Hi, our after-school robotics groups have outgrown wheeled cars. I'd like a small six-legged walking robot that sends live video to a phone or laptop, so that pupils can steer it from its own point of view. We'd make about 50 a year in our teaching workshop, for our own groups and a few schools nearby. We only have small bench machines and ordinary hand tools, so please nothing that needs a big outlay before the first one walks. Bought parts and material should come to roughly €150 each.

It walks indoors on lino, wood and table tops, with the odd door ramp of up to 5°. It should walk for 0.4 h on a charge and carry 50 g on its back, for the bits that pupils strap on. Keep the robot itself under 500 g so that a child can pick it up with one hand. Switched off, it has to fit our drawers, which are 350 x 350 mm and 70 mm high inside. It must charge through USB-C from our 5 V, 1 A supplies, without being opened, in under 3 hours.

Pupils will grab the legs. A held leg mustn't take the video down, and one switch has to turn everything off. If somebody forgets that switch overnight, the battery mustn't be ruined. The drives will wear out sooner or later, so changing one has to work with hand tools, without glue or soldering.

**Design reasoning**

**What the feet and the drawer ask**

1. **Load on a foot.** I aim at 400 g. With the 50 g payload that is 0.45 × 9.81 = 4.4 N. The robot walks on three feet at a time, one middle foot against two corner feet on the other side, so the lone middle foot carries half. I design for 2.3 N.

2. **Two joints a leg.** Each leg gets a vertical hip and a level lift axis, which makes twelve servos. A third joint would hold the body at one height through a stride, but six more servos with their horns weigh about 80 g. That brings 400 g to 480 g before any bracket, and adds half again to the servo bill. With two joints, a corner foot on a straight 30 mm stride changes height by about 3 mm. I accept that rocking.

3. **Crouch to rest, stand to walk.** The lift axis is 61 mm from the hip and the claw's tip 57.5 mm further. With the claws 80° down the hood's top is at 90 mm, too high for the drawer. With them 25° down the robot is 59 mm high over its screw heads.

**Twelve equal joints**

4. **Servo.** A metal-geared micro servo gives 0.18 N m at stall, and I rate it at half of that.
   - Lift, walking: the foot stands 11 mm outboard of its axis, so 2.3 × 0.011 = 0.025 N m.
   - Lift, foot slipping at a friction of 0.8, 58 mm below the axis: 2.3 × (0.011 + 0.8 × 0.058) = 0.13 N m. This is well over the rating, if only for as long as the foot slips, and it stays open.
   - Lift, getting up on six feet that scrub at a friction of 0.8: 0.76 N × 75 mm = 0.057 N m.
   - Lift, three feet in the crouch: 2.3 × 0.052 = 0.12 N m. That is too much to last, so it never walks crouched.
   - Hip, on 10°, twice the ramp asked for: 2.3 × sin 10° × 0.072 = 0.029 N m.

5. **A bearing on both sides.** A servo's own bush shouldn't carry the leg alone. Each servo sits in a fork, with the horn on one arm and a 9 mm stub in a 9.5 mm hole on the other. The foot's moment at the hip becomes 2.3 × 72 / 35 = 4.7 N at each arm.

6. **Loose stubs, so that drives can be changed.** With a stub fixed to the holder, the fork would have to spread 5 mm to pass stub and shaft. The thinner arm would give 3.1 mm of that, about 2% strain (1.5 × 3 × 3.1 / 26.5²), too near cracking for a repeated job. So the stub is its own piece. It stands in the fork's hole, and both slide on with the fork held 2.15 mm toward the horn, which clears the shaft's tip by 0.15 mm. The fork then sinks over the spline, and the horn goes in from outside. The hip stub takes two screws. The claw stub slides on a dovetail and catches with two barbs, which tweezers release.

7. **One fork shape.** Two forks stand back to back, crossed, and form the link. Wedge lugs straddle the other fork with 0.3 mm a side, two screws draw them together, and an 8.8 mm hole in the webs passes a servo plug. The two kinds differ only in their screw holes.

**A flat deck with the nose standing on it**

8. **Deck.** A 3.2 mm plate, 131 by 89 mm, carries six servo seats that rise 2.4 mm. The corner servos are turned 18°, with their long ends toward the middle legs. Holders hang below on two pegs and a screw of their own, so they stay put when a servo comes out.

9. **Camera.** An ESP32-CAM has camera and Wi-Fi on one cheap board. It stands upright and plugs through a bulkhead into a carrier board. A cover with a cone round the lens keeps it plugged in.

10. **Battery underneath, electronics on top.** The battery lies in a tray under the deck, and the servo driver lies under the hood. Air enters through the lid and leaves through slots in the hood's sloping back.

**Power that survives pupils**

11. **Two cells, 7.4 V, 800 mAh.** Walking takes 1.7 A, and 1.7 × 0.4 = 0.68 Ah is 85% of the pack. A single cell would have to give about 13 A with all servos stalled (12 × 0.8 A × 5 V / 3.7 V), before losses.

12. **Separate supplies.** Each side has a 5 A converter for six servos that stall at 4.8 A, and each leg a resettable fuse. The camera has its own converter straight from the battery rail. A slide switch opens the main transistor. A comparator opens the same transistor below 6.35 V, whatever the program does.

13. **Charging in place.** A charger board in the tray's tail carries the USB-C socket. At the cells' nominal 7.4 V it draws 0.74 A and gives them about 0.45 A.

**Making 50 a year on small machines**

There are thirteen printed forms. Even at €1,000 a mould, one form would add €20 to each of the first 50 robots, so moulding is out. Everything structural is PLA from a filament printer: stiff, cheap, and a spare can be made on the spot.

- Deck: flat on its underside, bulkhead upward.
- Hood: top down; shoulders and back need no support.
- Camera cover: top down, with support under its tongue.
- Battery tray: on the face that meets the deck, so that gates and pockets open upward.
- Battery lid: on its outer face, ribs upright.
- Hip holders, three of each hand: on the back wall, without support.
- Claws, three of each hand: on the servo's seat, so that layers run along the blade; the pocket is supported.
- Stubs: solid and upright, so that they come out round.
- Brackets: on edge, so that the layers follow the U.
- Carrier, driver and charger boards: FR4, etched and soldered.
- Feet: a bead of soft hot-melt on each claw's tip, for grip.
- Bought: servos with horns, camera board, battery, switch, connectors, screws, brass inserts for the covers that come off, spiral wrap and ties.

**From bare deck to walking**

1. Melt in the inserts. Peg and screw the six holders under the deck.
2. Slide each hip servo in from the flank and drive both tab screws while no fork covers them.
3. Lay the bead on each claw's tip and fit the lift servos into the claws. Cross and screw the forks, then join each claw with its stub, horn and screws.
4. Slide each leg onto its hip, screw the stub from below, and fit the horn. Every servo stands at mid travel as its horn goes on.
5. Fit carrier, driver, tray and charger board.
6. Lead the lift servos' cables through the webs, and all twelve cables into the tray's open gates and up through the deck's slots. Each is cut to length and gets a new plug; a tie behind each gate takes any pull.
7. Plug in the camera board and put its cover on. Plug in the switch and screw down the hood.
8. Turn the robot over, fit the battery and close the lid.

For a new drive, the hood and lid come off, the horn and stub are released, the fork slides off, both tab screws come out, and the servo slides out.

**Against the brief**

- Drawer, 350 x 350 x 70 mm: met once it has sat down. It is 59 mm high in the crouch. Sunk onto its hip brackets without power, it spreads to about 312 by 250 mm. Switched off while standing, it may have to be pressed down by hand.
- Under 500 g: 400 g is an estimate; to be weighed.
- 50 g payload: met on torque in a steady walk. A slipping middle foot briefly asks 0.13 N m against 0.09 rated and 0.18 at stall. Before release the servo's maker has to confirm that short load, or a stronger servo must be chosen.
- 5° ramp: met on hip torque; grip to be tested.
- 0.4 h of walking: not shown. The 1.7 A is an estimate and takes 85% of a new pack; one aged to 80% gives 0.64 / 1.7 = 0.38 h. The current is to be tested, and the pack must grow or be replaced before it has aged below 85%.
- USB-C at 5 V, 1 A, closed: met, 0.74 A at 7.4 V and, at the same 90% efficiency, 8.4 × 0.45 / (0.9 × 5) = 0.84 A at most.
- Under 3 h: 0.8 / 0.45 = 1.8 h plus the slow end, a little over 2 h; to be tested.
- Live video and steering: the camera board has the Wi-Fi, but its software and a turning gait aren't in the model yet. Both must be written, and tried on a phone and a laptop.
- Video with a leg held: separate converters provide for it; to be tested.
- One switch: met. It is also the only stop, and there are no brakes.
- Forgotten switch: met by the 6.35 V cut-off. That is 3.2 V a cell, above the usual floor of 3.0 V, and the 12 µA that still flow take 0.14 mAh in 12 h.
- Drive change without glue or solder: met, but the new lead needs a crimped plug and fresh ties.
- €150: not costed. Printing, twelve servos of one type and the combined camera board serve it, but all parts and material have to be priced before release.

Weak spots I accept: the stubs' 0.5 mm of play lets a foot move about 1 mm at each joint. The servo must be bought by size, 29.8 mm to the shaft's tip, because a 32.5 mm version doesn't fit. The front cables hang about 6 mm above the floor in the crouch.

design.py (build123d, millimetres) builds the pieces and their assembly, and ends with product, the parts list, where each made piece names the folder of its shop programs. Part 1 of 2:

FILE: design.py
"""A printed six-legged walker with a camera in its nose and two micro servos in each leg."""
from collections import namedtuple
from math import acos, atan2, cos, degrees, hypot, radians, sin, tan

from build123d import *


ON_BASE = (Align.CENTER, Align.CENTER, Align.MIN)
HANGING = (Align.CENTER, Align.CENTER, Align.MAX)
FROM_BELOW = (180, 0, 0)

# Print and screw allowances; heights that bear on one another come in whole layers
LAYER = 0.16
EDGE = 0.5
LEAD_IN = 0.3
FIT = 0.3  # a side, where a printed face slides past another
SNUG = 0.1  # a side, where one print is pushed into another that locates it
PILOT_D = 1.6
CLEAR_D = 2.3
FINE_PILOT_D = 1.3
HEAD_ROOM_D = 4.6
SUNK_HEAD_D = 4.5  # ISO 10642 M2
INSERT = (3, 3)  # M2 heat-set insert, for the covers that come off: its hole and its length
PILOT_DEPTH = {"holder": 12, "claw": 7, "seat": 5, "stub": 7, "carrier": 5.5, "tray": 5.1, "charger": 30 * LAYER, "insert": 4.5}

# Micro servo: the MG90S that comes in the SG90's low case, 29.8 to the shaft's tip; the type that is 32.5 high doesn't fit.
# z is its shaft, z = 0 the underside of its tabs, +x its long end
SERVO_X = (-5.9, 16.7)
SERVO_W = 12.2
SERVO_DEPTH = 16.8
SERVO_TOP = 5
SERVO_SEAMS = (-12, -1)
TAB_X = (-10.8, 21.6)
TAB_T = 2
TAB_HOLES = (-8.6, 19.4)
TOWER_D = 11.8
TOWER_TOP = 10.2
IDLER_D = 5.4
IDLER_X = 6.2
GEAR_D = 10
GEAR_Z = (5.5, 8)
SPLINE_D = 4.8
SPLINE_TEETH = 20
SPLINE_TOP = 13
SHAFT_THREAD = 2.5
SHAFT_THREAD_DEPTH = 4.5
LEAD_Z = -13.2
CASE_BLEND = 0.4

# Single-arm horn, in the servo's frame
HUB_D = 7.2
HUB_Z = (10.4, 15.1)
HORN_Z = (13.1, 14.6)
HORN_END_D = 4.2
HORN_HOLES = [4.8 + 2 * k for k in range(7)]
HORN_SCREWS = (HORN_HOLES[1], HORN_HOLES[-1])
HORN_SCREW_SEAT = 14.3

# Cradle of a servo, at the hip and in the claw: the servo slides in from the open flank, with its lead in the notch
POCKET_X = (SERVO_X[0] - FIT, SERVO_X[1] + FIT)
POCKET_Y = SERVO_W / 2 + FIT
FLOOR_Z = (-120 * LAYER, -107 * LAYER)
OPEN_Y = -SERVO_W / 2
NOTCH_Y = 4
NOTCH_Z = -10.2
SEAT_X = (-11.5, 22.3)
SEAT_Y = 8.6
RAMP = 2.4
STUB_D = 9

# Hip holder: two pegs on its back wall locate it under the deck, and a screw through its post holds it there
PEG = (6, 7 * LAYER, 8 * LAYER)  # length, thickness and height
PEGS = [(x, SEAT_Y - PEG[1] / 2) for x in (0, 16)]
HOLDER_SCREW = (-8.5, (NOTCH_Y + SEAT_Y) / 2)
SKIRT = 0.9  # of the post, in front of that screw's head

# The stubs are prints of their own. Each comes on with its bracket, once both tab screws are driven: the near one lies under the bracket's arm.
# Hip stub: its plate is the holder's floor, keyed on a ledge of the back wall and screwed under the end wall
LEDGE_X = (6, 14)
LEDGE_Y = 3.6
LEDGE_TOP = FLOOR_Z[0] + 6 * LAYER
STUB_SCREWS = [((POCKET_X[1] + SEAT_X[1]) / 2, side * 3.2) for side in (1, -1)]
# Claw stub: its dovetail slides into the claw's floor under the servo, and two prongs catch in the end wall
NECK_D = 5.2
DOVETAIL = 30
DOVETAIL_END = 5.5
DOVETAIL_TOP = FLOOR_Z[1] + LAYER
PRONG = (1.7, 8 * LAYER)  # width and thickness
PRONG_Y = 2.5  # of their outer faces
BARB = 0.5  # strains a prong by just under 1% as it goes in; its back is square, so that no pull cams it out
CATCH_W = 9  # of the window in which tweezers pinch the barbs free

# Bracket, in the frame of the servo that it straddles, with its web toward +x
BRACKET_W = 15.5
BRACKET_Z = (-24.5, 14.5)
BRACKET_MID = sum(BRACKET_Z) / 2
HORN_ARM_T = 3.5
PIVOT_ARM_T = 3
WEB_X = 30
WEB_PAD = 0.5
WEB_T = 3.5
WEB_HOLE_PITCH = 10
CABLE_HOLE_D = 8.8  # passes a JR servo plug, 8.2 across its corners
LUG_ROOT = 12.5
LUG_H = 4
RIB_X = (10.5, 12.5)
RIB_H = 1
RECESS_PLAY = 0.4
HUB_HOLE_D = 9
PIVOT_PLAY = 0.5
LINK = 2 * (WEB_X + WEB_PAD)
SLIP_ON = 2.15  # a bracket stands this much toward its horn, up against its stub's foot, while it slides on over the spline

# Claw, in its servo's frame, with its back toward +y
CLAW_X = (-11.3, 19.4)
CLAW_BACK = 8
BLADE_T = 8
BLADE_ROOT = 22.5
TIP = (57.5, 0.6)
TIP_R = 0.8
BLADE_BEND = 29
BLADE_OUTER = (44, 6.3)
BLADE_INNER = (38.5, 0.2)
WINDOW = ((23, 4.2), (40, 3.6), (31, 1.6), (23, -1.8))
FOOT_R = 1.7  # the soft bead on the tip
FOOT_W = 9
FOOT_TAIL = (47, 0.5)  # where it ends on the blade's inner face

# Body: z = 0 is the plane of the hip servos' tabs, the nose points to -y
CORNER_HIP = (31, 52.5)
MIDDLE_HIP = 38.5
SERVO_SKEW = 18
DECK_Z = (-5.6, -RAMP)
NOSE_Y = -45
NOSE_GAP = 15.2
PRONG_ROOT_Y = -52
NOSE_WEB = 5.5  # fills the corner behind the camera board, where the front legs bend the deck most
SWELL = (10 * LAYER, -26)  # height and rear end of the swell that spreads their load behind the bulkhead
DECK_SLOT_X = (13.3, 18.4)
DECK_SLOT_Y = (-17, 11)
BULKHEAD_W = 30

HOOD_W = 41
HOOD_TOP = DECK_Z[1] + 185 * LAYER
HOOD_WALL = 12 * LAYER
HOOD_SHOULDER = 6
HOOD_CHEEK = 4
HOOD_RIDGE_Y = 15
HOOD_SLOPE = 40
HOOD_BACK = 40
HOOD_SCREW = (11.4, -41.5)
HOOD_VENTS = (13, 1.6, 4, 27.5)  # length, width, pitch and y
HOOD_LUG = (43.6, 3.6, 15 * LAYER)  # y, radius and seat of the rear screw
BOSS_D = 5
BULKHEAD_TOP = HOOD_TOP - HOOD_WALL

COVER_W = 30
COVER_FRONT = -55
COVER_BACK = NOSE_Y - FIT
COVER_WALL = 1.4
COVER_PAD = (0.9, 4)  # width and lower end
TONGUE_T = 6 * LAYER
TONGUE_W = 2 * HOOD_SCREW[0] + BOSS_D
HOOK_X = COVER_W / 2 + 1.6
HOOK_Y = (NOSE_Y + HOOD_WALL + FIT, NOSE_Y + HOOD_WALL + FIT + 1.2)
HOOK_Z = (2, 10)
LENS_Z = 15.5
CONE_D = (17.6, 11)
CONE_H = 3
CONE_BLEND = 1
LENS_HOLE_D = 8.8
CARD_SLOT = [(7.5, -52.4), (7.5, -48.8), (10.5, -48), (10.5, -47.5), (7.5, -46.8)]  # its right half
LED_NOTCH = (11.5, -4.5, 6.5)  # x, z, radius

# ESP32-CAM: 27 x 40 board, two rows of eight pins at 2.54 pitch, 22.86 apart
PITCH = 2.54
PIN = 0.64
CONTACT = PIN - 0.02  # the opening of a sprung contact
CAM_W = 27
CAM_Z = (-15, 25)
CAM_Y = (-50.6, -49.4)
CAM_ROWS = 22.86
CAM_PINS = [20.2 - PITCH * k for k in range(8)]
CAM_PINS_MID = sum(CAM_PINS) / len(CAM_PINS)
CARD_Y = -52.4
CAMERA_BASE = (8.5, 2.1)
LENS_Y = -57.7
LED_AT = (11.2, -3.6)
SOCKET_H = 8.5
SOCKET_L = 8 * PITCH + 0.4
HEADER_H = 2.5
BULKHEAD_BACK = CAM_Y[1] + HEADER_H + SOCKET_H

# Carrier board behind the bulkhead
PCB_T = 1.6
CARRIER_W = 28
CARRIER_Z = (-0.4, 24.6)
CARRIER_SCREW = (4.7, 15.1)
BOARD_HOLE_D = 2.2
BUS_Z = 21
PH_PITCH = 2  # JST PH
PH_OFFSET = -0.55  # of the shroud from the pins
BUS_WIRES = 4
SWITCH_WIRES = 2
PH_PLUG_H = 8
LEAD_RELIEF = 2.8

# Servo driver, with the main switch's transistor, the fuses, the battery's gauge and cut-off, and the servos' two converters; places on it count from its middle
DRIVER_Y = 6.5
DRIVER_Z = DECK_Z[1] + 15 * LAYER
DRIVER_SIZE = (28, 62)
DRIVER_R = 3
DRIVER_SCREWS = [(-11, -28), (-11, 28), (11, 28)]
DRIVER_RESTS = [(11, -20), (0, -8)]
DRIVER_BUS_Y = -28.3
SWITCH_HEADER = (11, -27.2)
LEG_HEADER = (9.9, -2, 8.5)  # x, y of the middle legs', and pitch; each takes the two plugs of a leg
PLUG_H = 14
# AMASS XT30: the socket hangs under the driver and reaches through deck and tray
XT30 = (5.2, 10.2)
XT30_Y = 26
XT30_PITCH = 5
XT30_PIN_D = 1.6
XT30_SOCKET_H = 10.4
XT30_PLUG = (5.8, 6.6, 3.6)  # lengths of its nose, its grip and the sleeve over its solder cups

# Slide switch SS-12F15 in the hood's right wall
SWITCH_AT = (-29.8, 2.8)
SWITCH_EARS = 15
SWITCH_BODY = (10.6, 5.7, 5)
SWITCH_LUGS = (3, 3)  # pitch and length
SWITCH_THREAD = 2
SWITCH_TRAVEL = 3
KNOB = 3
KNOB_H = 7

# Battery tray: it hangs under the deck with its mouth down, and a lid shuts it
TRAY_W = 40
TRAY_Y = (-44, 58.5)
TRAY_R = (4, 6)  # front and rear
TRAY_WALL = 10 * LAYER
TRAY_ROOF = DECK_Z[0] - TRAY_WALL
TRAY_RIM = DECK_Z[0] - 99 * LAYER
LID_T = 13 * LAYER
LID_RIB = (1.2, 20 * LAYER)  # thickness and height
LID_SCREWS = [(0, -39), (-6, 54.4)]  # the rear one stands beside the charge socket
POST_W = 7
TRAY_FRONT_SCREW = (12.5, -40.3)
TRAY_REAR_SCREW = (HOOD_W / 2 - HOOD_WALL - FIT - BOSS_D / 2, 31)
BAY = (51, 20.5, 18.5)  # width, length and y of the part where the side looms come in
GATE_W = 5
FRONT_GATE = (7.5, -15.3)  # x and z
MIDDLE_GATE = (14.5, -12)  # y and z
REAR_GATE = (22.5, -12)  # y and z
TAIL_GATE = (13, -10.9)  # x and z
TOOTH = (3, 60 * LAYER)  # how far it stands out, and its height
LID_VENTS = (15, 2, 4, 43)  # length, width, pitch and y
BATTERY = (25, 55, 13.5)
BATTERY_Y = -4.5
BATTERY_PLAY = 0.5
GUIDE = (1.2, 9, 6.3)  # thickness, length and height of the battery's guides
GUIDE_Y = (-23, 18)
PAD = (10, 26)
WRAP_D = 4.4
TIE = (2.5, 1.1, 4)  # width, thickness and head of a cable tie
TRAY_SCREWS = [(side * x, y) for x, y in (TRAY_FRONT_SCREW, TRAY_REAR_SCREW) for side in (1, -1)]

# USB-C receptacle, GCT USB4125
USB = (8.94, 6.8, 3.16)
USB_MOUTH = (8.34, 6.2, 2.56)
USB_TONGUE = (6.69, 4.45, 0.7)
USB_LEGS = [(side * 4.32, y) for side in (1, -1) for y in (0.8, -3)]
USB_SLOT = (1.2, 0.6)
USB_PLUG = (12.6, 7)  # room for the largest overmould that the standard allows, 12.35 x 6.5

# Charger board, in the tray's tail with its parts toward the lid: its nose carries the socket into the tail wall, and its ears lie beside the battery's socket
CHARGER_Z = TRAY_ROOF - 5 * LAYER
CHARGER_W = 23
CHARGER_Y = (32.2, 50.4)
CHARGER_NOSE = (11, TRAY_Y[1] - TRAY_WALL - SNUG)  # width and end
CHARGER_NOTCH = (6.6, 39)  # width and end
CHARGER_R = 1
CHARGER_SCREWS = [(side * 7.5, 35.2) for side in (1, -1)]
PORT_X = 3.5
PORT_OUT = 1.2  # of the socket's mouth beyond the board
PORT_Y = CHARGER_NOSE[1] + PORT_OUT - USB[1] / 2
CHARGE_HEADER = (9, 44.5)
CHARGE_WIRES = 4
CHARGER_RESTS = [(PORT_X, PORT_Y), (PORT_X, CHARGE_HEADER[1])]

CLAW_DOWN = 25
HIP_RANGE = 30
CLAW_RANGE = (-90, 85)  # from level
SEAT_Z = TIP[0] * sin(radians(CLAW_DOWN)) - TIP[1] * cos(radians(CLAW_DOWN)) + FOOT_R - BRACKET_MID

# The walk: the drawn crouch is its rest, and it stands up to walk. A standing foot runs along a straight line, so that it doesn't scrub.
CLAW_STANDING = 80
STRIDE = 30
STEP_UP = 25  # degrees by which a swinging claw is raised
MIDDLE_TRACK = 70  # of that line from the hip
CORNER_TRACK = (66, 30)  # the same, and how far toward its end of the body the stride lies

Leg = namedtuple("Leg", "name side row heading hand")
LEGS = [
    Leg("front right", 1, -1, -38, 1),
    Leg("middle left", -1, 0, -2, 1),
    Leg("rear left", -1, 1, 29, 1),
    Leg("front left", -1, -1, -41, -1),
    Leg("middle right", 1, 0, -1, -1),
    Leg("rear right", 1, 1, 30, -1),
]


def hip_place(leg, angle):
    """A frame on a hip's axis, in the body, with its x at that heading."""
    x, y = CORNER_HIP if leg.row else (MIDDLE_HIP, 0)
    return Location((leg.side * x, leg.row * y, 0), (0, 0, angle if leg.side > 0 else 180 - angle))


def seat_place(leg):
    """A hip servo's frame in the body."""
    return hip_place(leg, -leg.row * (90 - SERVO_SKEW) if leg.row else -90)


def gate_plane(name, side):
    """A gate of the tray, in the middle of its wall: z points into the tray, x toward the lid."""
    half = TRAY_WALL / 2
    origin, inward = {
        "front": ((side * FRONT_GATE[0], TRAY_Y[0] + half, FRONT_GATE[1]), (0, 1, 0)),
        "middle": ((side * (BAY[0] / 2 - half), *MIDDLE_GATE), (-side, 0, 0)),
        "rear": ((side * (BAY[0] / 2 - half), *REAR_GATE), (-side, 0, 0)),
        "tail": ((side * TAIL_GATE[0], TRAY_Y[1] - half, TAIL_GATE[1]), (0, -1, 0)),
    }[name]
    return Plane(origin=origin, x_dir=(0, 0, -1), z_dir=inward)


GATES = [gate_plane(name, side) for name in ("front", "middle", "rear", "tail") for side in (1, -1)]
TIE_BEHIND = TRAY_WALL / 2 + TIE[2] / 2 + FIT


def block(x, y, z, mode=Mode.ADD):
    """A box between two values on each axis."""
    with Locations((sum(x) / 2, sum(y) / 2, sum(z) / 2)):
        Box(abs(x[1] - x[0]), abs(y[1] - y[0]), abs(z[1] - z[0]), mode=mode)


def about(size, middle=0):
    return (middle - size / 2, middle + size / 2)


def facing_nose(y):
    """The plane at y, with the body's x and z as its own x and y."""
    return Plane.XZ.offset(-y)


def horn_outline(play=0.0):
    """The single-arm horn: two circles and their tangents."""
    hub, end, length = HUB_D / 2 + play, HORN_END_D / 2 + play, HORN_HOLES[-1]
    lean = (hub - end) / length
    rise = (1 - lean**2) ** 0.5
    with BuildSketch(mode=Mode.PRIVATE) as outline:
        with BuildLine():
            upper = Line((hub * lean, hub * rise), (length + end * lean, end * rise))
            lower = Line((hub * lean, -hub * rise), (length + end * lean, -end * rise))
            ThreePointArc(upper @ 0, (-hub, 0), lower @ 0)
            ThreePointArc(upper @ 1, (length + end, 0), lower @ 1)
        make_face()
    return outline.sketch


def hook_outline(play=0.0):
    """A hook of the camera cover, from the side; its top rises at 45 degrees, so that it prints."""
    back, low, high = HOOK_Y[1] + play, HOOK_Z[0] - play, HOOK_Z[1] + play
    with BuildSketch(mode=Mode.PRIVATE) as outline:
        Polygon((COVER_BACK, low), (back, low), (back, high), (COVER_BACK, high + back - COVER_BACK), align=None)
    return outline.sketch


def tray_outline():
    """The tray and its lid, from above."""
    with BuildSketch(mode=Mode.PRIVATE) as outline:
        with Locations((0, sum(TRAY_Y) / 2)):
            Rectangle(TRAY_W, TRAY_Y[1] - TRAY_Y[0])
        for end, radius in zip((0, -1), TRAY_R):
            fillet(outline.vertices().group_by(Axis.Y)[end], radius)
        with Locations((0, BAY[2])):
            RectangleRounded(*BAY[:2], 2)
    return outline.sketch


def xt30_window(z):
    """The way for the battery's socket, between those two heights."""
    block(about(XT30[0] + 2 * FIT), about(XT30[1] + 2 * FIT, DRIVER_Y + XT30_Y), z, Mode.SUBTRACT)
    with Locations((0, DRIVER_Y + XT30_Y, z[1] - LEAD_IN)):
        add(funnel(XT30[0] + 2 * FIT, XT30[1] + 2 * FIT), mode=Mode.SUBTRACT)


def funnel(width, length):
    """The lead-in of a square hole, which opens upward from z = 0."""
    return Solid.extrude_taper(Face.make_rect(width, length), (0, 0, LEAD_IN), -45)


def vent_slots(size, count, rotation=0):
    """A row of slots on the body's middle line."""
    length, width, pitch, y = size
    with BuildSketch(mode=Mode.PRIVATE) as slots:
        with Locations(Location((0, y), rotation)), GridLocations(0, pitch, 1, count):
            SlotOverall(length, width)
    return slots.sketch


def serration(diameter, teeth, depth):
    return [Vector(diameter / 2 - depth * (k % 2), 0).rotate(Axis.Z, 180 * k / teeth) for k in range(2 * teeth)]


# ---------------------------------------------------------------- printed pieces


def bracket(screw_hole_d):
    bottom, top = BRACKET_Z
    pivot_face, horn_face = bottom + PIVOT_ARM_T, top - HORN_ARM_T
    with BuildPart() as part:
        with BuildSketch(Plane.XY.offset(bottom)):
            Circle(BRACKET_W / 2)
            Rectangle(WEB_X, BRACKET_W, align=(Align.MIN, Align.CENTER))
        extrude(amount=top - bottom)
        block((-BRACKET_W, WEB_X - WEB_T), about(2 * BRACKET_W), (pivot_face, horn_face), Mode.SUBTRACT)
        ends = part.faces().sort_by(Axis.Z)
        chamfer(ends[0].edges() + ends[-1].edges(), EDGE)
        # lead-in at the mouth of the fork
        mouth = part.edges().filter_by(GeomType.CIRCLE).filter_by_position(Axis.Z, pivot_face - 0.1, horn_face + 0.1)
        chamfer(mouth, LEAD_IN)

        # a pad between wedge lugs that straddle the other bracket, and the rib on the pivot arm
        grip = BRACKET_W / 2 + FIT
        lug = [(WEB_PAD, grip), (LUG_H - LEAD_IN, grip), (LUG_H, grip + LEAD_IN), (LUG_H, LUG_ROOT - LUG_H), (0, LUG_ROOT)]
        with BuildSketch(Plane.XZ):
            Polygon(*[(WEB_X + x, BRACKET_MID + side * z) for side in (1, -1) for x, z in lug[::side]], align=None)
            with Locations((sum(RIB_X) / 2, pivot_face)):
                Trapezoid(RIB_X[1] - RIB_X[0], RIB_H, 65, align=(Align.CENTER, Align.MIN))
        extrude(amount=BRACKET_W / 2, both=True)

        # horn recess, hub hole and pivot hole
        with BuildSketch(Plane.XY.offset(HORN_Z[0])):
            add(horn_outline(RECESS_PLAY))
        extrude(amount=HORN_ARM_T, mode=Mode.SUBTRACT)
        with Locations((0, 0, top)):
            Hole(HUB_HOLE_D / 2, HORN_ARM_T)
            with Locations([(x, 0) for x in HORN_SCREWS]):
                Hole(FINE_PILOT_D / 2, HORN_ARM_T)
        pivot_r = (STUB_D + PIVOT_PLAY) / 2
        with Locations(Location((0, 0, bottom), (180, 0, 0)), (0, 0, pivot_face)):
            CounterSinkHole(pivot_r, pivot_r + LEAD_IN, PIVOT_ARM_T, 90)

        # cable hole and four screw holes in the web
        with BuildSketch(Plane.YZ.offset(WEB_X + WEB_PAD)):
            with Locations((0, BRACKET_MID)):
                Circle(CABLE_HOLE_D / 2)
                with GridLocations(WEB_HOLE_PITCH, WEB_HOLE_PITCH, 2, 2):
                    Circle(screw_hole_d / 2)
        extrude(amount=-WEB_T - WEB_PAD, mode=Mode.SUBTRACT)
    return part.part


def make_hip_bracket():
    return bracket(CLEAR_D)


def make_lift_bracket():
    return bracket(PILOT_D)


def cut_pocket(floor):
    """A servo's pocket down to that height, with a lead-in at its open flank."""
    (near, far), mouth = POCKET_X, OPEN_Y + EDGE
    half = [(0, POCKET_Y), (0, mouth), (2 * EDGE, mouth - 2 * EDGE)]
    with BuildSketch(Plane.XY.offset(floor), mode=Mode.PRIVATE) as pocket:
        Polygon(*[(near - x, y) for x, y in half], *[(far + x, y) for x, y in reversed(half)], align=None)
    extrude(pocket.sketch, amount=-floor, mode=Mode.SUBTRACT)


def cradle(seat, pilot_depth):
    """The servo's pocket, the notch for its lead, and the pilots of the tab screws, which begin at that height."""
    cut_pocket(FLOOR_Z[1])
    block((SEAT_X[0] - 1, POCKET_X[0]), (OPEN_Y - 1, NOTCH_Y), (FLOOR_Z[0] - 1, NOTCH_Z), Mode.SUBTRACT)
    with Locations([(x, 0, seat) for x in TAB_HOLES]):
        pilot(pilot_depth + seat)


def pilot(depth):
    """A tapping screw's pilot, with its lead-in."""
    CounterSinkHole(PILOT_D / 2, PILOT_D / 2 + LEAD_IN, depth, 90)


def stub(root_d):
    """The stub that a bracket turns on; it runs out at 45 degrees into a root of that diameter."""
    radius, root, end = STUB_D / 2, FLOOR_Z[0], BRACKET_Z[0]
    with BuildSketch(Plane.XZ, mode=Mode.PRIVATE) as section:
        Polygon((0, root), (0, end), (radius - LEAD_IN, end), (radius, end + LEAD_IN), (radius, root - abs(root_d - STUB_D) / 2), (root_d / 2, root), align=None)
    revolve(section.sketch, Axis.Z)


def dovetail(top, play=0.0):
    """The foot of a claw's stub up to that height, or its groove."""
    narrow = NECK_D / 2 + play
    wide = narrow + (top - FLOOR_Z[0]) * tan(radians(DOVETAIL))
    with BuildSketch(Plane.YZ.offset(POCKET_X[0]), mode=Mode.PRIVATE) as section:
        Polygon((-narrow, FLOOR_Z[0]), (narrow, FLOOR_Z[0]), (wide, top), (-wide, top), align=None)
    return extrude(section.sketch, amount=DOVETAIL_END + play - POCKET_X[0], mode=Mode.PRIVATE)


def make_hip_holder_a():
    top, post_x = DECK_Z[0], SEAT_X[0] + SKIRT
    with BuildPart() as part:
        block(SEAT_X, (OPEN_Y, SEAT_Y), (FLOOR_Z[0], top))
        chamfer(part.faces().sort_by(Axis.Y)[-1].edges(), LEAD_IN)
        cradle(top, PILOT_DEPTH["holder"])

        # the seat of the stub's plate, with a lead-in under the end wall, its ledge and its pilots
        with BuildSketch(Plane.YZ.offset(POCKET_X[0])):
            Polygon((OPEN_Y, FLOOR_Z[0]), (-OPEN_Y, FLOOR_Z[0]), (-OPEN_Y, FLOOR_Z[1]), (OPEN_Y + EDGE, FLOOR_Z[1]), (OPEN_Y, FLOOR_Z[1] + EDGE), align=None)
        extrude(amount=SEAT_X[1] - POCKET_X[0], mode=Mode.SUBTRACT)
        block(LEDGE_X, (LEDGE_Y, POCKET_Y), (FLOOR_Z[0], LEDGE_TOP))
        chamfer(part.edges().filter_by_position(Axis.Y, LEDGE_Y - 0.01, LEDGE_Y + 0.01).filter_by(Axis.Z), EDGE)
        with Locations([Location((x, y, FLOOR_Z[1]), FROM_BELOW) for x, y in STUB_SCREWS]):
            pilot(PILOT_DEPTH["stub"])

        # its own screw, with the head sunk behind a skirt, and the pegs
        block((post_x, POCKET_X[0]), (NOTCH_Y, SEAT_Y), FLOOR_Z, Mode.SUBTRACT)
        with Locations((*HOLDER_SCREW, top)):
            Hole(CLEAR_D / 2)
        for x, y in PEGS:
            block(about(PEG[0], x), about(PEG[1], y), (top - LEAD_IN, top + PEG[2]))
        chamfer(part.edges().group_by(Axis.Z)[-1], LEAD_IN)
    return part.part


def make_hip_holder_b():
    return mirror(make_hip_holder_a(), Plane.XZ)


def make_hip_stub():
    """It has a rebate for the ledge in each edge, and so serves both hands."""
    with BuildPart() as part:
        block((SERVO_X[0], SEAT_X[1]), about(SERVO_W), FLOOR_Z)
        chamfer(part.faces().sort_by(Axis.Z)[-1].edges(), LEAD_IN)
        for side in (1, -1):
            block((LEDGE_X[0] - SNUG, LEDGE_X[1] + SNUG), (side * (LEDGE_Y - FIT), side * SERVO_W), (FLOOR_Z[0], LEDGE_TOP + LAYER), Mode.SUBTRACT)
        with Locations([(x, y, FLOOR_Z[1]) for x, y in STUB_SCREWS]):
            Hole(CLEAR_D / 2)
        stub(STUB_D + 2 * LEAD_IN)
    return part.part


def make_claw_stub():
    """A standing claw presses it against the groove's end; the barbs take what a sideways push on the foot pulls, 4 N with the hip stalled."""
    catch, end, inner = POCKET_X[1] + SNUG, CLAW_X[1] - SNUG, PRONG_Y - PRONG[0]
    barb = PRONG_Y + SNUG + BARB
    prong = [(DOVETAIL_END, inner - EDGE), (DOVETAIL_END + EDGE, inner), (end, inner), (end, PRONG_Y - LEAD_IN), (catch + EDGE, barb), (catch, barb), (catch, PRONG_Y), (DOVETAIL_END, PRONG_Y)]
    with BuildPart() as part:
        add(dovetail(DOVETAIL_TOP))
        chamfer(part.faces().sort_by(Axis.X)[-1].edges().filter_by(Axis.Y, reverse=True), EDGE)
        with BuildSketch(Plane.XY.offset(DOVETAIL_TOP - PRONG[1])):
            for side in (1, -1):
                Polygon(*[(x, side * y) for x, y in prong[::side]], align=None)
        extrude(amount=PRONG[1])
        stub(NECK_D)
    return part.part


def make_claw_a():
    tip = Vector(TIP)
    upper, lower = (tip + Vector(TIP_R, 0).rotate(Axis.Z, a) for a in (55, -105))
    with BuildPart() as part:
        block(CLAW_X, (OPEN_Y, CLAW_BACK), (FLOOR_Z[0], 0))
        back = part.faces().sort_by(Axis.Y)[-1].edges()
        chamfer([back.sort_by(Axis.X)[0], back.sort_by(Axis.Z)[0]], EDGE)

        # the curved blade and its window
        with BuildSketch():
            with BuildLine():
                Polyline((BLADE_ROOT, OPEN_Y), (POCKET_X[1], OPEN_Y), (POCKET_X[1], CLAW_BACK), (BLADE_BEND, CLAW_BACK))
                ThreePointArc((BLADE_BEND, CLAW_BACK), BLADE_OUTER, upper)
                ThreePointArc(upper, tip + (TIP_R, 0), lower)
                ThreePointArc(lower, BLADE_INNER, (BLADE_ROOT, OPEN_Y))
            make_face()
            with BuildSketch(mode=Mode.SUBTRACT) as window:
                with BuildLine():
                    Polyline(WINDOW[3], WINDOW[0], WINDOW[1])
                    ThreePointArc(*WINDOW[1:])
                make_face()
                fillet(window.vertices(), 0.3)
        extrude(amount=BLADE_T, dir=(0, 0, -1))
        # bevels along the back, which run on to the tip
        for z in (0, -BLADE_T):
            chamfer(part.edges().filter_by_position(Axis.Z, z - 0.01, z + 0.01).group_by(Axis.Y)[-1], EDGE)

        cradle(0, PILOT_DEPTH["claw"])

        # the groove for the stub, the way for its prongs, and the window in which they catch
        add(dovetail(FLOOR_Z[1], SNUG), mode=Mode.SUBTRACT)
        prong_z = (DOVETAIL_TOP - PRONG[1] - LAYER, DOVETAIL_TOP + LAYER)
        block((DOVETAIL_END, POCKET_X[1]), about(2 * (PRONG_Y + SNUG)), prong_z, Mode.SUBTRACT)
        block((POCKET_X[1], CLAW_X[1]), about(CATCH_W), prong_z, Mode.SUBTRACT)
    return part.part


def make_claw_b():
    return mirror(make_claw_a(), Plane.XZ)


def make_deck():
    bottom, top = DECK_Z
    front, middle, rear = (seat_place(leg) for leg in sorted(LEGS, key=lambda leg: leg.row) if leg.side > 0)
    spots = [(front, SEAT_X[0], SEAT_Y + RAMP), (front, SEAT_X[0], SEAT_Y), (front, SEAT_X[1], SEAT_Y), (middle, SEAT_X[1], -SEAT_Y),
             (middle, SEAT_X[0], -SEAT_Y), (rear, SEAT_X[1], -SEAT_Y), (rear, SEAT_X[0], -SEAT_Y)]
    right = [(NOSE_GAP - NOSE_WEB, NOSE_Y), (NOSE_GAP, NOSE_Y - NOSE_WEB), (NOSE_GAP, PRONG_ROOT_Y), *[tuple((place * Pos(x, y)).position)[:2] for place, x, y in spots]]

    # a hip seat: a ramp up to a frame that is open outward
    with BuildPart() as seat:
        with BuildSketch(Plane.YZ.offset(SEAT_X[0])):
            Polygon((OPEN_Y, bottom), (SEAT_Y + RAMP, bottom), (SEAT_Y + RAMP, top), (SEAT_Y, 0), (OPEN_Y, 0), align=None)
        extrude(amount=SEAT_X[1] - SEAT_X[0])
        cut_pocket(bottom)
        with Locations([(x, 0) for x in TAB_HOLES]):
            Hole(CLEAR_D / 2)
    seats = {1: seat.part, -1: mirror(seat.part, Plane.XZ)}

    with BuildPart() as part:
        with BuildSketch(Plane.XY.offset(bottom)):
            Polygon(*right, *[(-x, y) for x, y in reversed(right)], align=None)
            # slots for the leads
            with Locations([(side * sum(DECK_SLOT_X) / 2, sum(DECK_SLOT_Y) / 2) for side in (1, -1)]):
                RectangleRounded(DECK_SLOT_X[1] - DECK_SLOT_X[0], DECK_SLOT_Y[1] - DECK_SLOT_Y[0], 1, mode=Mode.SUBTRACT)
        extrude(amount=top - bottom)
        for leg in LEGS:
            with Locations(seat_place(leg)):
                add(seats[leg.hand])
                # sockets for the holder's pegs and the pilot of its screw
                for x, y in PEGS:
                    block(about(PEG[0] + 2 * SNUG, x), about(PEG[1] + 2 * SNUG, leg.hand * y), (bottom, bottom + PEG[2] + 2 * LAYER), Mode.SUBTRACT)
                with Locations(Location((HOLDER_SCREW[0], leg.hand * HOLDER_SCREW[1], bottom), FROM_BELOW)):
                    pilot(PILOT_DEPTH["seat"])

        # bulkhead, with slots for the camera board's sockets and a relief for the bus header's leads
        block(about(BULKHEAD_W), (NOSE_Y, BULKHEAD_BACK), (top, BULKHEAD_TOP))
        chamfer(part.faces().sort_by(Axis.Z)[-1].edges().filter_by(Axis.Y), EDGE)
        with BuildSketch(facing_nose(BULKHEAD_BACK)):
            with Locations((0, CAM_PINS_MID)), GridLocations(CAM_ROWS, 0, 2, 1):
                Rectangle(PITCH + 2 * FIT, SOCKET_L + 2 * FIT)
        extrude(amount=BULKHEAD_BACK - NOSE_Y, mode=Mode.SUBTRACT)
        block(about(BUS_WIRES * PH_PITCH + 1), (BULKHEAD_BACK - LEAD_RELIEF, BULKHEAD_BACK), (BUS_Z - LEAD_RELIEF / 2, BULKHEAD_TOP), Mode.SUBTRACT)
        with Locations(Plane(origin=(0, BULKHEAD_BACK, CARRIER_SCREW[1]), x_dir=(1, 0, 0), z_dir=(0, 1, 0))):
            with GridLocations(2 * CARRIER_SCREW[0], 0, 2, 1):
                Hole(PILOT_D / 2, PILOT_DEPTH["carrier"])

        # a swell on each side of it, inside the hood
        wall = HOOD_W / 2 - HOOD_WALL - FIT
        cheek = NOSE_Y + HOOD_CHEEK + HOOD_WALL * tan(radians(22.5)) + FIT
        for side in (1, -1):
            with BuildSketch(Plane.XY.offset(top)):
                swell = [(BULKHEAD_W / 2, cheek - wall + BULKHEAD_W / 2), (wall, cheek), (wall, SWELL[1]), (BULKHEAD_W / 2, SWELL[1])]
                Polygon(*[(side * x, y) for x, y in swell[::side]], align=None)
            extrude(amount=SWELL[0])

        # notches for the camera cover's hooks
        for side in (1, -1):
            with BuildSketch(Plane.YZ.offset(side * CAM_ROWS / 2)):
                add(hook_outline(FIT))
            extrude(amount=side * BULKHEAD_W / 2, mode=Mode.SUBTRACT)

        # holes for the inserts of the hood's screws
        with Locations([(side * HOOD_SCREW[0], HOOD_SCREW[1], BULKHEAD_TOP) for side in (1, -1)] + [(0, HOOD_LUG[0], top)]):
            Cylinder(INSERT[0] / 2, PILOT_DEPTH["insert"], align=HANGING, mode=Mode.SUBTRACT)

        # bosses and rests for the servo driver, and the window that guides its socket
        with Locations((0, DRIVER_Y, DRIVER_Z)):
            with Locations(DRIVER_SCREWS + DRIVER_RESTS):
                Cylinder(BOSS_D / 2, DRIVER_Z - top, align=HANGING)
            with Locations(DRIVER_SCREWS):
                Cylinder(PILOT_D / 2, DRIVER_Z - bottom, align=HANGING, mode=Mode.SUBTRACT)
        xt30_window(DECK_Z)

        # pilots for the tray's screws; the rear ones have bosses, which locate the hood
        with Locations((0, TRAY_REAR_SCREW[1], top)), GridLocations(2 * TRAY_REAR_SCREW[0], 0, 2, 1):
            Cylinder(BOSS_D / 2, TRAY_WALL, align=ON_BASE)
        chamfer(part.edges().filter_by(GeomType.CIRCLE).filter_by_position(Axis.Z, top + TRAY_WALL - 0.1, top + TRAY_WALL + 0.1), EDGE)
        with Locations([(x, y, bottom) for x, y in TRAY_SCREWS]):
            Cylinder(PILOT_D / 2, PILOT_DEPTH["tray"], align=ON_BASE, mode=Mode.SUBTRACT)

        # bosses and blind pilots for the charger's screws, which come up through the tray
        with Locations([Location((x, y, bottom), FROM_BELOW) for x, y in CHARGER_SCREWS]):
            Cylinder(BOSS_D / 2, DRIVER_Z - bottom, align=HANGING)
            pilot(PILOT_DEPTH["charger"])
    return part.part


def hood_body(inset):
    """The hood's faceted body, or the room that lies so far inside it."""
    slope, ease = radians(HOOD_SLOPE), inset * (2 - 2**0.5)
    top, back, half = HOOD_TOP - inset, HOOD_BACK - inset, HOOD_W / 2 - inset
    ridge, front, foot = HOOD_RIDGE_Y - inset * tan(slope / 2), NOSE_Y + inset, DECK_Z[1] - inset
    with BuildPart(mode=Mode.PRIVATE) as body:
        with BuildSketch(Plane.YZ):
            Polygon((front, foot), (back, foot), (back, top - (back - ridge) * tan(slope)), (ridge, top), (front, top), align=None)
        extrude(amount=half, both=True)
        flanks = body.faces().filter_by(Axis.X).edges()
        chamfer([e for e in flanks if e.center().Z > foot + 0.1 and e.center().Y > front + 0.1], HOOD_SHOULDER - ease)
        cheek = HOOD_CHEEK - ease
        with BuildSketch(Plane.XY.offset(foot)):
            for side in (1, -1):
                Polygon(*[(side * (half - cheek), front), (side * half, front), (side * half, front + cheek)][::side], align=None)
        extrude(amount=top - foot, mode=Mode.SUBTRACT)
    return body.part


def make_hood():
    outside, foot = hood_body(0), DECK_Z[1]
    with BuildPart() as part:
        add(outside)
        add(hood_body(HOOD_WALL), mode=Mode.SUBTRACT)
        # the portal round the bulkhead, with rebates for the camera cover's tongue and hooks
        block(about(BULKHEAD_W + 2 * FIT), (NOSE_Y, BULKHEAD_BACK + FIT), (foot, BULKHEAD_TOP), Mode.SUBTRACT)
        block(about(TONGUE_W), (NOSE_Y, BULKHEAD_BACK + FIT), (foot, BULKHEAD_TOP + TONGUE_T), Mode.SUBTRACT)
        block(about(2 * (HOOK_X + FIT)), (HOOK_Y[0] - FIT, HOOK_Y[1] + FIT), (foot, HOOK_Z[1] + FIT), Mode.SUBTRACT)
        with Locations((0, HOOD_SCREW[1], HOOD_TOP)), GridLocations(2 * HOOD_SCREW[0], 0, 2, 1):
            Hole(CLEAR_D / 2, HOOD_WALL)

        # a lug for the rear screw, which carries on the slope of the back
        y, radius, seat = HOOD_LUG
        with BuildPart():
            with BuildSketch(Plane.XY.offset(foot)):
                with Locations((0, y)):
                    Circle(radius)
                    Rectangle(2 * radius, y - HOOD_BACK, align=(Align.CENTER, Align.MAX))
            extrude(amount=HOOD_TOP)
            split(bisect_by=Plane(origin=(0, HOOD_RIDGE_Y, HOOD_TOP), z_dir=Vector(0, 0, 1).rotate(Axis.X, -HOOD_SLOPE)), keep=Keep.BOTTOM)
        with Locations((0, y, HOOD_TOP)):
            CounterBoreHole(CLEAR_D / 2, HEAD_ROOM_D / 2, HOOD_TOP - foot - seat, HOOD_TOP - foot)

        # vents in the sloping back, over the converters
        with BuildSketch(Plane.XY.offset(HOOD_TOP)):
            add(vent_slots(HOOD_VENTS, 7, 90))
        extrude(amount=foot - HOOD_TOP, mode=Mode.SUBTRACT)

        # the switch's window and screw holes
        with BuildSketch(Plane.YZ.offset(HOOD_W / 2)):
            with Locations(SWITCH_AT):
                Rectangle(KNOB + SWITCH_TRAVEL + 4 * FIT, KNOB + 4 * FIT)
                with GridLocations(SWITCH_EARS, 0, 2, 1):
                    Circle(CLEAR_D / 2)
        extrude(amount=-HOOD_WALL, mode=Mode.SUBTRACT)
    return part.part


def make_camera_cover():
    with BuildPart() as part:
        block(about(COVER_W), (COVER_FRONT, COVER_BACK), (0, HOOD_TOP))
        chamfer(part.faces().sort_by(Axis.Y)[0].edges().filter_by(Axis.Z), EDGE)
        block(about(CAM_W + 2 * FIT), (COVER_FRONT + COVER_WALL, COVER_BACK), (0, BULKHEAD_TOP), Mode.SUBTRACT)
        # pads that bear on the board's margins and keep it plugged in
        for side in (1, -1):
            block((side * (CAM_W / 2 - COVER_PAD[0]), side * (CAM_W / 2 + FIT)), (COVER_FRONT + COVER_WALL, CAM_Y[0] - FIT), (COVER_PAD[1], BULKHEAD_TOP))

        # the cone round the lens
        with Locations(facing_nose(COVER_FRONT)), Locations((0, LENS_Z)):
            Cone(CONE_D[0] / 2, CONE_D[1] / 2, CONE_H, align=ON_BASE)
            Cylinder(LENS_HOLE_D / 2, 2 * CONE_H + 1, mode=Mode.SUBTRACT)
        fillet(part.edges().filter_by(GeomType.CIRCLE).sort_by(SortBy.RADIUS)[-1], CONE_BLEND)
        chamfer(part.faces().sort_by(Axis.Y)[0].inner_wires()[0].edges(), LEAD_IN)
        # a pocket for the camera's square base
        pocket = CAMERA_BASE[0] + 2 * FIT
        block(about(pocket), (CARD_Y - CAMERA_BASE[1] - FIT, CARD_Y), about(pocket, LENS_Z), Mode.SUBTRACT)

        # notch over the flash LED, and the slot for the memory card
        with BuildSketch(facing_nose(COVER_FRONT)):
            with Locations(LED_NOTCH[:2]):
                Circle(LED_NOTCH[2])
        extrude(amount=COVER_FRONT - COVER_BACK, mode=Mode.SUBTRACT)
        with BuildSketch(Plane.XY.offset(HOOD_TOP)):
            Polygon(*CARD_SLOT, *[(-x, y) for x, y in reversed(CARD_SLOT)], align=None)
        extrude(amount=-HOOD_WALL, mode=Mode.SUBTRACT)

        # the tongue that the hood's screws clamp
        with BuildSketch(Plane.XY.offset(BULKHEAD_TOP)):
            with Locations((0, COVER_BACK)):
                Rectangle(TONGUE_W - 2 * FIT, BULKHEAD_BACK - COVER_BACK, align=(Align.CENTER, Align.MIN))
            with Locations((0, HOOD_SCREW[1])), GridLocations(2 * HOOD_SCREW[0], 0, 2, 1):
                Circle(CLEAR_D / 2, mode=Mode.SUBTRACT)
        extrude(amount=TONGUE_T)

        # hooks behind the hood's jambs, so that a pull on the nose doesn't bend the tongue
        for side in (1, -1):
            with BuildSketch(Plane.YZ.offset(side * (CAM_W / 2 + FIT))):
                add(hook_outline())
            extrude(amount=side * (COVER_W / 2 - CAM_W / 2 - FIT))
            with BuildSketch(facing_nose(HOOK_Y[1])):
                barb = [(COVER_W / 2, HOOK_Z[0]), (HOOK_X, HOOK_Z[0]), (HOOK_X, HOOK_Z[1] - HOOK_X + COVER_W / 2), (COVER_W / 2, HOOK_Z[1])]
                Polygon(*[(side * x, z) for x, z in barb[::side]], align=None)
            extrude(amount=HOOK_Y[1] - HOOK_Y[0])
    return part.part

def make_battery_tray():
    top = DECK_Z[0]
    battery_y = about(BATTERY[1] + 2 * BATTERY_PLAY, BATTERY_Y)
    guide_x, guide_z = BATTERY[0] / 2 + BATTERY_PLAY, (TRAY_ROOF - GUIDE[2], TRAY_ROOF)
    with BuildPart() as part:
        with BuildSketch(Plane.XY.offset(TRAY_RIM)):
            add(tray_outline())
        extrude(amount=top - TRAY_RIM)
        with BuildSketch(Plane.XY.offset(TRAY_RIM)):
            add(tray_outline())
            offset(amount=-TRAY_WALL)
        extrude(amount=TRAY_ROOF - TRAY_RIM, mode=Mode.SUBTRACT)

        # windows for the leads, for the pad and the battery's swelling, and for its socket, and holes for the tray's own screws
        block(about(TRAY_W - 2 * TRAY_WALL), DECK_SLOT_Y, (TRAY_ROOF, top), Mode.SUBTRACT)
        block(about(2 * guide_x), battery_y, (TRAY_ROOF, top), Mode.SUBTRACT)
        xt30_window((TRAY_ROOF, top))
        with Locations([(x, y, top) for x, y in TRAY_SCREWS]):
            Hole(CLEAR_D / 2, TRAY_WALL)

        # guides and a stop for the battery
        for side in (1, -1):
            for y in GUIDE_Y:
                block((side * guide_x, side * (guide_x + GUIDE[0])), about(GUIDE[1], y), guide_z)
        block(about(2 * POST_W), (battery_y[1], battery_y[1] + TRAY_WALL), guide_z)
        chamfer(part.edges().filter_by_position(Axis.Z, guide_z[0] - 0.1, guide_z[0] + 0.1), LEAD_IN)

        # posts for the lid's inserts: the front one stops the battery
        block(about(POST_W), (TRAY_Y[0], battery_y[0]), (TRAY_RIM, TRAY_ROOF))
        block(about(POST_W, LID_SCREWS[1][0]), (LID_SCREWS[1][1] - POST_W / 2, TRAY_Y[1]), (TRAY_RIM, TRAY_ROOF))
        with Locations([(x, y, TRAY_RIM) for x, y in LID_SCREWS]):
            Cylinder(INSERT[0] / 2, PILOT_DEPTH["insert"], align=ON_BASE, mode=Mode.SUBTRACT)

        # bosses and rests for the charger, and a relief for its header's leads
        with Locations([(x, y, CHARGER_Z) for x, y in CHARGER_SCREWS + CHARGER_RESTS]):
            Cylinder(BOSS_D / 2, TRAY_ROOF - CHARGER_Z, align=ON_BASE)
        with Locations([(x, y, top) for x, y in CHARGER_SCREWS]):
            Hole(CLEAR_D / 2, top - CHARGER_Z)
        block(about(LEAD_RELIEF, CHARGE_HEADER[0]), about(CHARGE_WIRES * PH_PITCH + 1, CHARGE_HEADER[1]), (TRAY_ROOF, top), Mode.SUBTRACT)

        # the charge socket's port in the tail wall, in a recess that lets a USB-C plug go right home
        port = Pos(PORT_X, CHARGER_Z - PCB_T - USB[2] / 2)
        with BuildSketch(facing_nose(TRAY_Y[1])), Locations(port):
            SlotOverall(USB[0] + 2 * FIT, USB[2] + 2 * FIT)
        extrude(amount=TRAY_WALL, mode=Mode.SUBTRACT)
        with BuildSketch(facing_nose(TRAY_Y[1])), Locations(port):
            RectangleRounded(*USB_PLUG, 1)
        extrude(amount=TRAY_WALL + SNUG - PORT_OUT, mode=Mode.SUBTRACT)

        # gates, open toward the lid: a loom is laid in, and the tie behind the wall takes any pull
        for gate in GATES:
            with BuildSketch(gate):
                Circle(GATE_W / 2)
                Rectangle(top - TRAY_RIM, GATE_W, align=(Align.MIN, Align.CENTER))
            extrude(amount=TRAY_WALL / 2 + FIT, both=True, mode=Mode.SUBTRACT)
        # the tooth between two gates is short and stout
        tooth_y = (MIDDLE_GATE[0] + GATE_W / 2, REAR_GATE[0] - GATE_W / 2)
        for side in (1, -1):
            tooth_x = (side * (BAY[0] / 2 - TRAY_WALL), side * (BAY[0] / 2 + TOOTH[0]))
            block(tooth_x, tooth_y, (TRAY_RIM, top), Mode.SUBTRACT)
            block(tooth_x, tooth_y, (top - TOOTH[1], top))
    return part.part


def make_battery_lid():
    """Under the robot."""
    bottom, rib_x = TRAY_RIM - LID_T, TRAY_W / 2 - TRAY_WALL - FIT
    with BuildPart() as part:
        with BuildSketch(Plane.XY.offset(bottom)):
            add(tray_outline())
        extrude(amount=LID_T)
        chamfer(part.faces().sort_by(Axis.Z)[0].edges(), EDGE)

        # ribs that stiffen it and enter the tray
        for side in (1, -1):
            block((side * (rib_x - LID_RIB[0]), side * rib_x), (TRAY_Y[0] + TRAY_R[0], TRAY_Y[1] - TRAY_R[1]), (TRAY_RIM, TRAY_RIM + LID_RIB[1]))
        chamfer(part.edges().group_by(Axis.Z)[-1], LEAD_IN)

        # vents that let in the air which rises through the deck's slots and out of the hood, and countersinks
        with BuildSketch(Plane.XY.offset(bottom)):
            add(vent_slots(LID_VENTS, 4))
        extrude(amount=LID_T, mode=Mode.SUBTRACT)
        with Locations([Location((x, y, bottom), FROM_BELOW) for x, y in LID_SCREWS]):
            CounterSinkHole(CLEAR_D / 2, SUNK_HEAD_D / 2, LID_T, 90)
    return part.part


# ---------------------------------------------------------------- circuit boards


def ph_pins(poles):
    """Where the pins of a JST PH header lie along it."""
    return [(k - (poles - 1) / 2) * PH_PITCH for k in range(poles)]


def leg_header(side, row):
    """The middle of a leg's header on the driver."""
    return side * LEG_HEADER[0], LEG_HEADER[1] + row * LEG_HEADER[2]


def plug_spot(side, row, lift):
    """The middle of a servo's plug on the driver; the hip's stands ahead of the lift's."""
    x, y = leg_header(side, row)
    return x, y + (lift - 0.5) * PITCH


PIN_HOLE_D = 1
PH_HOLE_D = 0.75
XT30_HOLE_D = 1.8

# The carrier lies flat in its own frame: y is the body's z, x the body's -x, and its parts face the rear.
CARRIER_PLACE = Location(Plane(origin=(0, BULKHEAD_BACK, 0), x_dir=(-1, 0, 0), z_dir=(0, 1, 0)))
CARRIER_R = 1.5
SOCKET_PINS = [(side * CAM_ROWS / 2, z) for side in (1, -1) for z in CAM_PINS]
BUS_PINS = [(x, BUS_Z) for x in ph_pins(BUS_WIRES)]
CARRIER_HOLES = [(side * CARRIER_SCREW[0], CARRIER_SCREW[1]) for side in (1, -1)]

DRIVER_BUS_PINS = [(-x, DRIVER_BUS_Y) for x in ph_pins(BUS_WIRES)]
SWITCH_PINS = [(SWITCH_HEADER[0], SWITCH_HEADER[1] - y) for y in ph_pins(SWITCH_WIRES)]
SERVO_PLUGS = [plug_spot(leg.side, leg.row, lift) for lift in (0, 1) for leg in LEGS]
SERVO_PINS = [(x + pole * PITCH, y) for x, y in SERVO_PLUGS for pole in (-1, 0, 1)]
XT30_PINS = [(0, XT30_Y + pole * XT30_PITCH / 2) for pole in (1, -1)]  # minus, plus

# The charger lies flat in its own frame: y is the body's y, x the body's -x, and its parts face the lid.
CHARGER_PLACE = Location((0, 0, CHARGER_Z), (0, 180, 0))
CHARGER_HOLES = [(-x, y) for x, y in CHARGER_SCREWS]
CHARGE_PINS = [(-CHARGE_HEADER[0], CHARGE_HEADER[1] + y) for y in ph_pins(CHARGE_WIRES)]  # plus, middle tap, thermistor, minus


def bare_board(size, radius, middle, holes):
    with BuildPart() as part:
        with BuildSketch():
            with Locations(middle):
                RectangleRounded(*size, radius)
            for spots, d in holes:
                with Locations(spots):
                    Circle(d / 2, mode=Mode.SUBTRACT)
        extrude(amount=PCB_T)
    return part.part


def make_carrier_board():
    holes = (CARRIER_HOLES, BOARD_HOLE_D), (SOCKET_PINS, PIN_HOLE_D), (BUS_PINS, PH_HOLE_D)
    return bare_board((CARRIER_W, CARRIER_Z[1] - CARRIER_Z[0]), CARRIER_R, (0, sum(CARRIER_Z) / 2), holes)


def make_servo_driver():
    holes = (DRIVER_SCREWS, BOARD_HOLE_D), (SERVO_PINS, PIN_HOLE_D), (DRIVER_BUS_PINS + SWITCH_PINS, PH_HOLE_D), (XT30_PINS, XT30_HOLE_D)
    return bare_board(DRIVER_SIZE, DRIVER_R, (0, 0), holes)


def make_charger_board():
    (front, rear), (nose_w, nose_end), (notch_w, notch_end) = CHARGER_Y, CHARGER_NOSE, CHARGER_NOTCH
    with BuildPart() as part:
        with BuildSketch() as outline:
            with Locations((0, front)):
                Rectangle(CHARGER_W, rear - front, align=(Align.CENTER, Align.MIN))
                Rectangle(notch_w, notch_end - front, align=(Align.CENTER, Align.MIN), mode=Mode.SUBTRACT)
            with Locations((-PORT_X, rear)):
                Rectangle(nose_w, nose_end - rear, align=(Align.CENTER, Align.MIN))
            fillet(outline.vertices(), CHARGER_R)
            for spots, d in (CHARGER_HOLES, BOARD_HOLE_D), (CHARGE_PINS, PH_HOLE_D):
                with Locations(spots):
                    Circle(d / 2, mode=Mode.SUBTRACT)
            with Locations((-PORT_X, PORT_Y)), Locations(USB_LEGS):
                SlotOverall(*USB_SLOT, rotation=90, mode=Mode.SUBTRACT)
        extrude(amount=PCB_T)
    return part.part


# ---------------------------------------------------------------- bought pieces


def make_servo_case():
    with BuildPart() as part:
        block(SERVO_X, about(SERVO_W), (-SERVO_DEPTH, SERVO_TOP))
        fillet(part.edges().filter_by(Axis.Z), 0.6)
        fillet(part.edges().group_by(Axis.Z)[-1], CASE_BLEND)
        for z in SERVO_SEAMS:
            with BuildSketch(Plane.XY.offset(z)):
                with Locations((sum(SERVO_X) / 2, 0)):
                    Rectangle(SERVO_X[1] - SERVO_X[0] + 1, SERVO_W + 1)
                    RectangleRounded(SERVO_X[1] - SERVO_X[0] - 0.3, SERVO_W - 0.3, 0.45, mode=Mode.SUBTRACT)
            extrude(amount=0.2, mode=Mode.SUBTRACT)
        with BuildSketch():
            with Locations((sum(TAB_X) / 2, 0)):
                RectangleRounded(TAB_X[1] - TAB_X[0], SERVO_W, 0.6)
            with Locations([(x, 0) for x in TAB_HOLES]):
                Circle(1.1, mode=Mode.SUBTRACT)
            with Locations([(x, 0) for x in TAB_X]):
                Rectangle(4, 1.1, mode=Mode.SUBTRACT)
        extrude(amount=TAB_T)
        with BuildSketch(Plane.XY.offset(TAB_T)):
            Circle(TOWER_D / 2)
            with Locations((IDLER_X, 0)):
                Circle(IDLER_D / 2)
        extrude(amount=TOWER_TOP - TAB_T)
        fillet(part.edges().group_by(Axis.Z)[-1], CASE_BLEND)
        with Locations((0, 0, GEAR_Z[0] - 0.1)):
            Cylinder(GEAR_D / 2 + FIT, GEAR_Z[1] - GEAR_Z[0] + 0.2, align=ON_BASE, mode=Mode.SUBTRACT)
            Cylinder(SPLINE_D / 2 + 0.03, TOWER_TOP, align=ON_BASE, mode=Mode.SUBTRACT)
    return part.part


def make_servo_output():
    with BuildPart() as part:
        with BuildSketch(Plane.XY.offset(GEAR_Z[0])):
            Polygon(*serration(GEAR_D, 36, 0.5), align=None)
        extrude(amount=GEAR_Z[1] - GEAR_Z[0])
        with Locations((0, 0, GEAR_Z[1])):
            Cylinder(SPLINE_D / 2, HUB_Z[0] - GEAR_Z[1], align=ON_BASE)
        with BuildSketch(Plane.XY.offset(HUB_Z[0])):
            Polygon(*serration(SPLINE_D - 0.02, SPLINE_TEETH, 0.25), align=None)
        extrude(amount=SPLINE_TOP - HUB_Z[0])
        with Locations((0, 0, SPLINE_TOP)):
            Hole(SHAFT_THREAD / 2, SHAFT_THREAD_DEPTH)
    return part.part


def make_horn():
    with BuildPart() as part:
        with BuildSketch(Plane.XY.offset(HORN_Z[0])):
            add(horn_outline())
            for x in HORN_HOLES:
                with Locations((x, 0)):
                    Circle(FINE_PILOT_D / 2 if x in HORN_SCREWS else 0.5, mode=Mode.SUBTRACT)
        extrude(amount=HORN_Z[1] - HORN_Z[0])
        with Locations((0, 0, HUB_Z[0])):
            Cylinder(HUB_D / 2, HUB_Z[1] - HUB_Z[0], align=ON_BASE)
        with BuildSketch(Plane.XY.offset(HUB_Z[0])):
            Polygon(*serration(SPLINE_D - 0.02, SPLINE_TEETH, 0.25), align=None)
        extrude(amount=SPLINE_TOP - HUB_Z[0], mode=Mode.SUBTRACT)
        with Locations((0, 0, HUB_Z[1])):
            CounterBoreHole(SHAFT_THREAD / 2 + 0.1, 2.3, HUB_Z[1] - HORN_SCREW_SEAT)
    return part.part


def make_foot():
    """The bead of soft hot-melt on a claw's tip, in the frame of claw A; it thins out along the blade's inner face."""
    with BuildPart() as part:
        with Locations((*TIP, -BLADE_T / 2)):
            Cylinder(FOOT_R, FOOT_W)
        fillet(part.edges().filter_by(GeomType.CIRCLE), FOOT_R / 2)
        with BuildSketch(Plane.XY.offset(-BLADE_T / 2)):
            Polygon(TIP, (FOOT_TAIL[0], FOOT_TAIL[1] + FOOT_R), FOOT_TAIL, (TIP[0] - LEAD_IN, TIP[1] - FOOT_R + LEAD_IN / 2), align=None)
        extrude(amount=BLADE_T / 2 - LEAD_IN, both=True)
        add(make_claw_a(), mode=Mode.SUBTRACT)
    return part.part


def screw(d, length, head_d, head_h, pointed=True, flange_d=0):
    """A pan head screw with a cross recess."""
    point = [(0.1 * d, -length), (d / 2, 0.8 * d - length)] if pointed else [(0.38 * d, -length), (d / 2, 0.12 * d - length)]
    collar = [(flange_d / 2, 0), (flange_d / 2, 0.4), (head_d / 2, 0.4)] if flange_d else [(head_d / 2, 0)]
    with BuildPart() as part:
        with BuildSketch(Plane.XZ):
            with BuildLine():
                side = Polyline((0.3 * head_d, head_h), (0, head_h), (0, -length), *point, (d / 2, 0), *collar, (head_d / 2, 0.5 * head_h))
                RadiusArc(side @ 0, side @ 1, 0.7 * head_h)
            make_face()
        revolve(axis=Axis.Z)
        for plane in (Plane.XZ, Plane.YZ):
            with BuildSketch(plane):
                Polygon((-0.1 * head_d, 0.35 * head_h), (0.1 * head_d, 0.35 * head_h), (0.28 * head_d, head_h), (-0.28 * head_d, head_h), align=None)
            extrude(amount=0.06 * head_d, both=True, mode=Mode.SUBTRACT)
    return part.part


def tapping_screw(d, length):
    return screw(d, length, 1.9 * d, 0.83 * d)


def make_lid_screw():
    """ISO 10642 M2 x 5."""
    with BuildPart() as part:
        Cone(1, SUNK_HEAD_D / 2 - 0.01, SUNK_HEAD_D / 2 - 1.01, align=HANGING)
        Cylinder(1, 5, align=HANGING)
        with BuildSketch():
            RegularPolygon(0.65, 6, major_radius=False)
        extrude(amount=-0.8, mode=Mode.SUBTRACT)
    return part.part


def make_insert():
    with BuildPart() as part:
        Cylinder(INSERT[0] / 2, INSERT[1], align=HANGING)
        Hole(1)
    return part.part


def make_cable_tie():
    """Drawn tight round a loom along z, with its tail cut off."""
    width, thickness, head = TIE
    with BuildPart() as part:
        Cylinder(WRAP_D / 2 + thickness, width)
        block((WRAP_D / 2, WRAP_D / 2 + head - 0.5), about(head), about(head))
        Hole(WRAP_D / 2)
    return part.part


def pin_row(spots, z0, z1):
    with Locations([(x, y, (z0 + z1) / 2) for x, y in spots]):
        Box(PIN, PIN, abs(z1 - z0))


def make_camera_board():
    """ESP32-CAM, in the body's frame."""
    front, back = CAM_Y
    with BuildPart() as part:
        with BuildSketch(facing_nose(back)):
            with Locations((0, sum(CAM_Z) / 2)):
                RectangleRounded(CAM_W, CAM_Z[1] - CAM_Z[0], 2.5)
        extrude(amount=back - front)
        # card socket, camera connector and small parts in front; radio module with its antenna behind
        block(about(14.6), (CARD_Y, front), (CAM_Z[1] - 15, CAM_Z[1] - 0.4))
        block(about(17), (front - 2, front), (-0.4, 4.6))
        for x in (-10.8, -9.6, -5.6, -4.4, -3.2, -2, -0.8, 0.4, 3.2):
            block(about(0.6, x), (front - 0.5, front), (-5.6, -4))
        block(about(18), (back, back + 0.8), (CAM_Z[0] + 0.2, 10.5))
        block(about(16), (back, back + 3.1), (-8, 9.5))
        for side in (1, -1):
            x = side * CAM_ROWS / 2
            block(about(PITCH, x), (back, back + HEADER_H), about(8 * PITCH, CAM_PINS_MID))
            for z in CAM_PINS:
                block(about(PIN, x), (front - 1, back + HEADER_H + 6), about(PIN, z))
    return part.part


def make_camera():
    """OV2640 module, which sticks on the card socket."""
    with BuildPart() as part:
        block(about(CAMERA_BASE[0]), (CARD_Y - CAMERA_BASE[1], CARD_Y), about(CAMERA_BASE[0], LENS_Z))
        with Locations(facing_nose(CARD_Y)), Locations((0, LENS_Z)):
            Cylinder(4, CARD_Y - LENS_Y - 1.5, align=ON_BASE)
            Cylinder(3.6, CARD_Y - LENS_Y, align=ON_BASE)
        with Locations(facing_nose(LENS_Y)), Locations((0, LENS_Z)):
            Hole(1.4, 0.8)
            with PolarLocations(3.7, 8):
                Hole(0.5, 0.8)
    return part.part


def make_lens():
    with BuildPart() as part:
        with Locations(facing_nose(LENS_Y + 0.8)), Locations((0, LENS_Z)):
            Cylinder(1.38, 0.6, align=ON_BASE)
    return part.part


def make_flash_led():
    with BuildPart() as part:
        block(about(3.4, LED_AT[0]), (CAM_Y[0] - 0.8, CAM_Y[0]), about(3.4, LED_AT[1]))
        with Locations(facing_nose(CAM_Y[0] - 0.8)), Locations(LED_AT):
            Hole(1.3, 0.15)
    return part.part
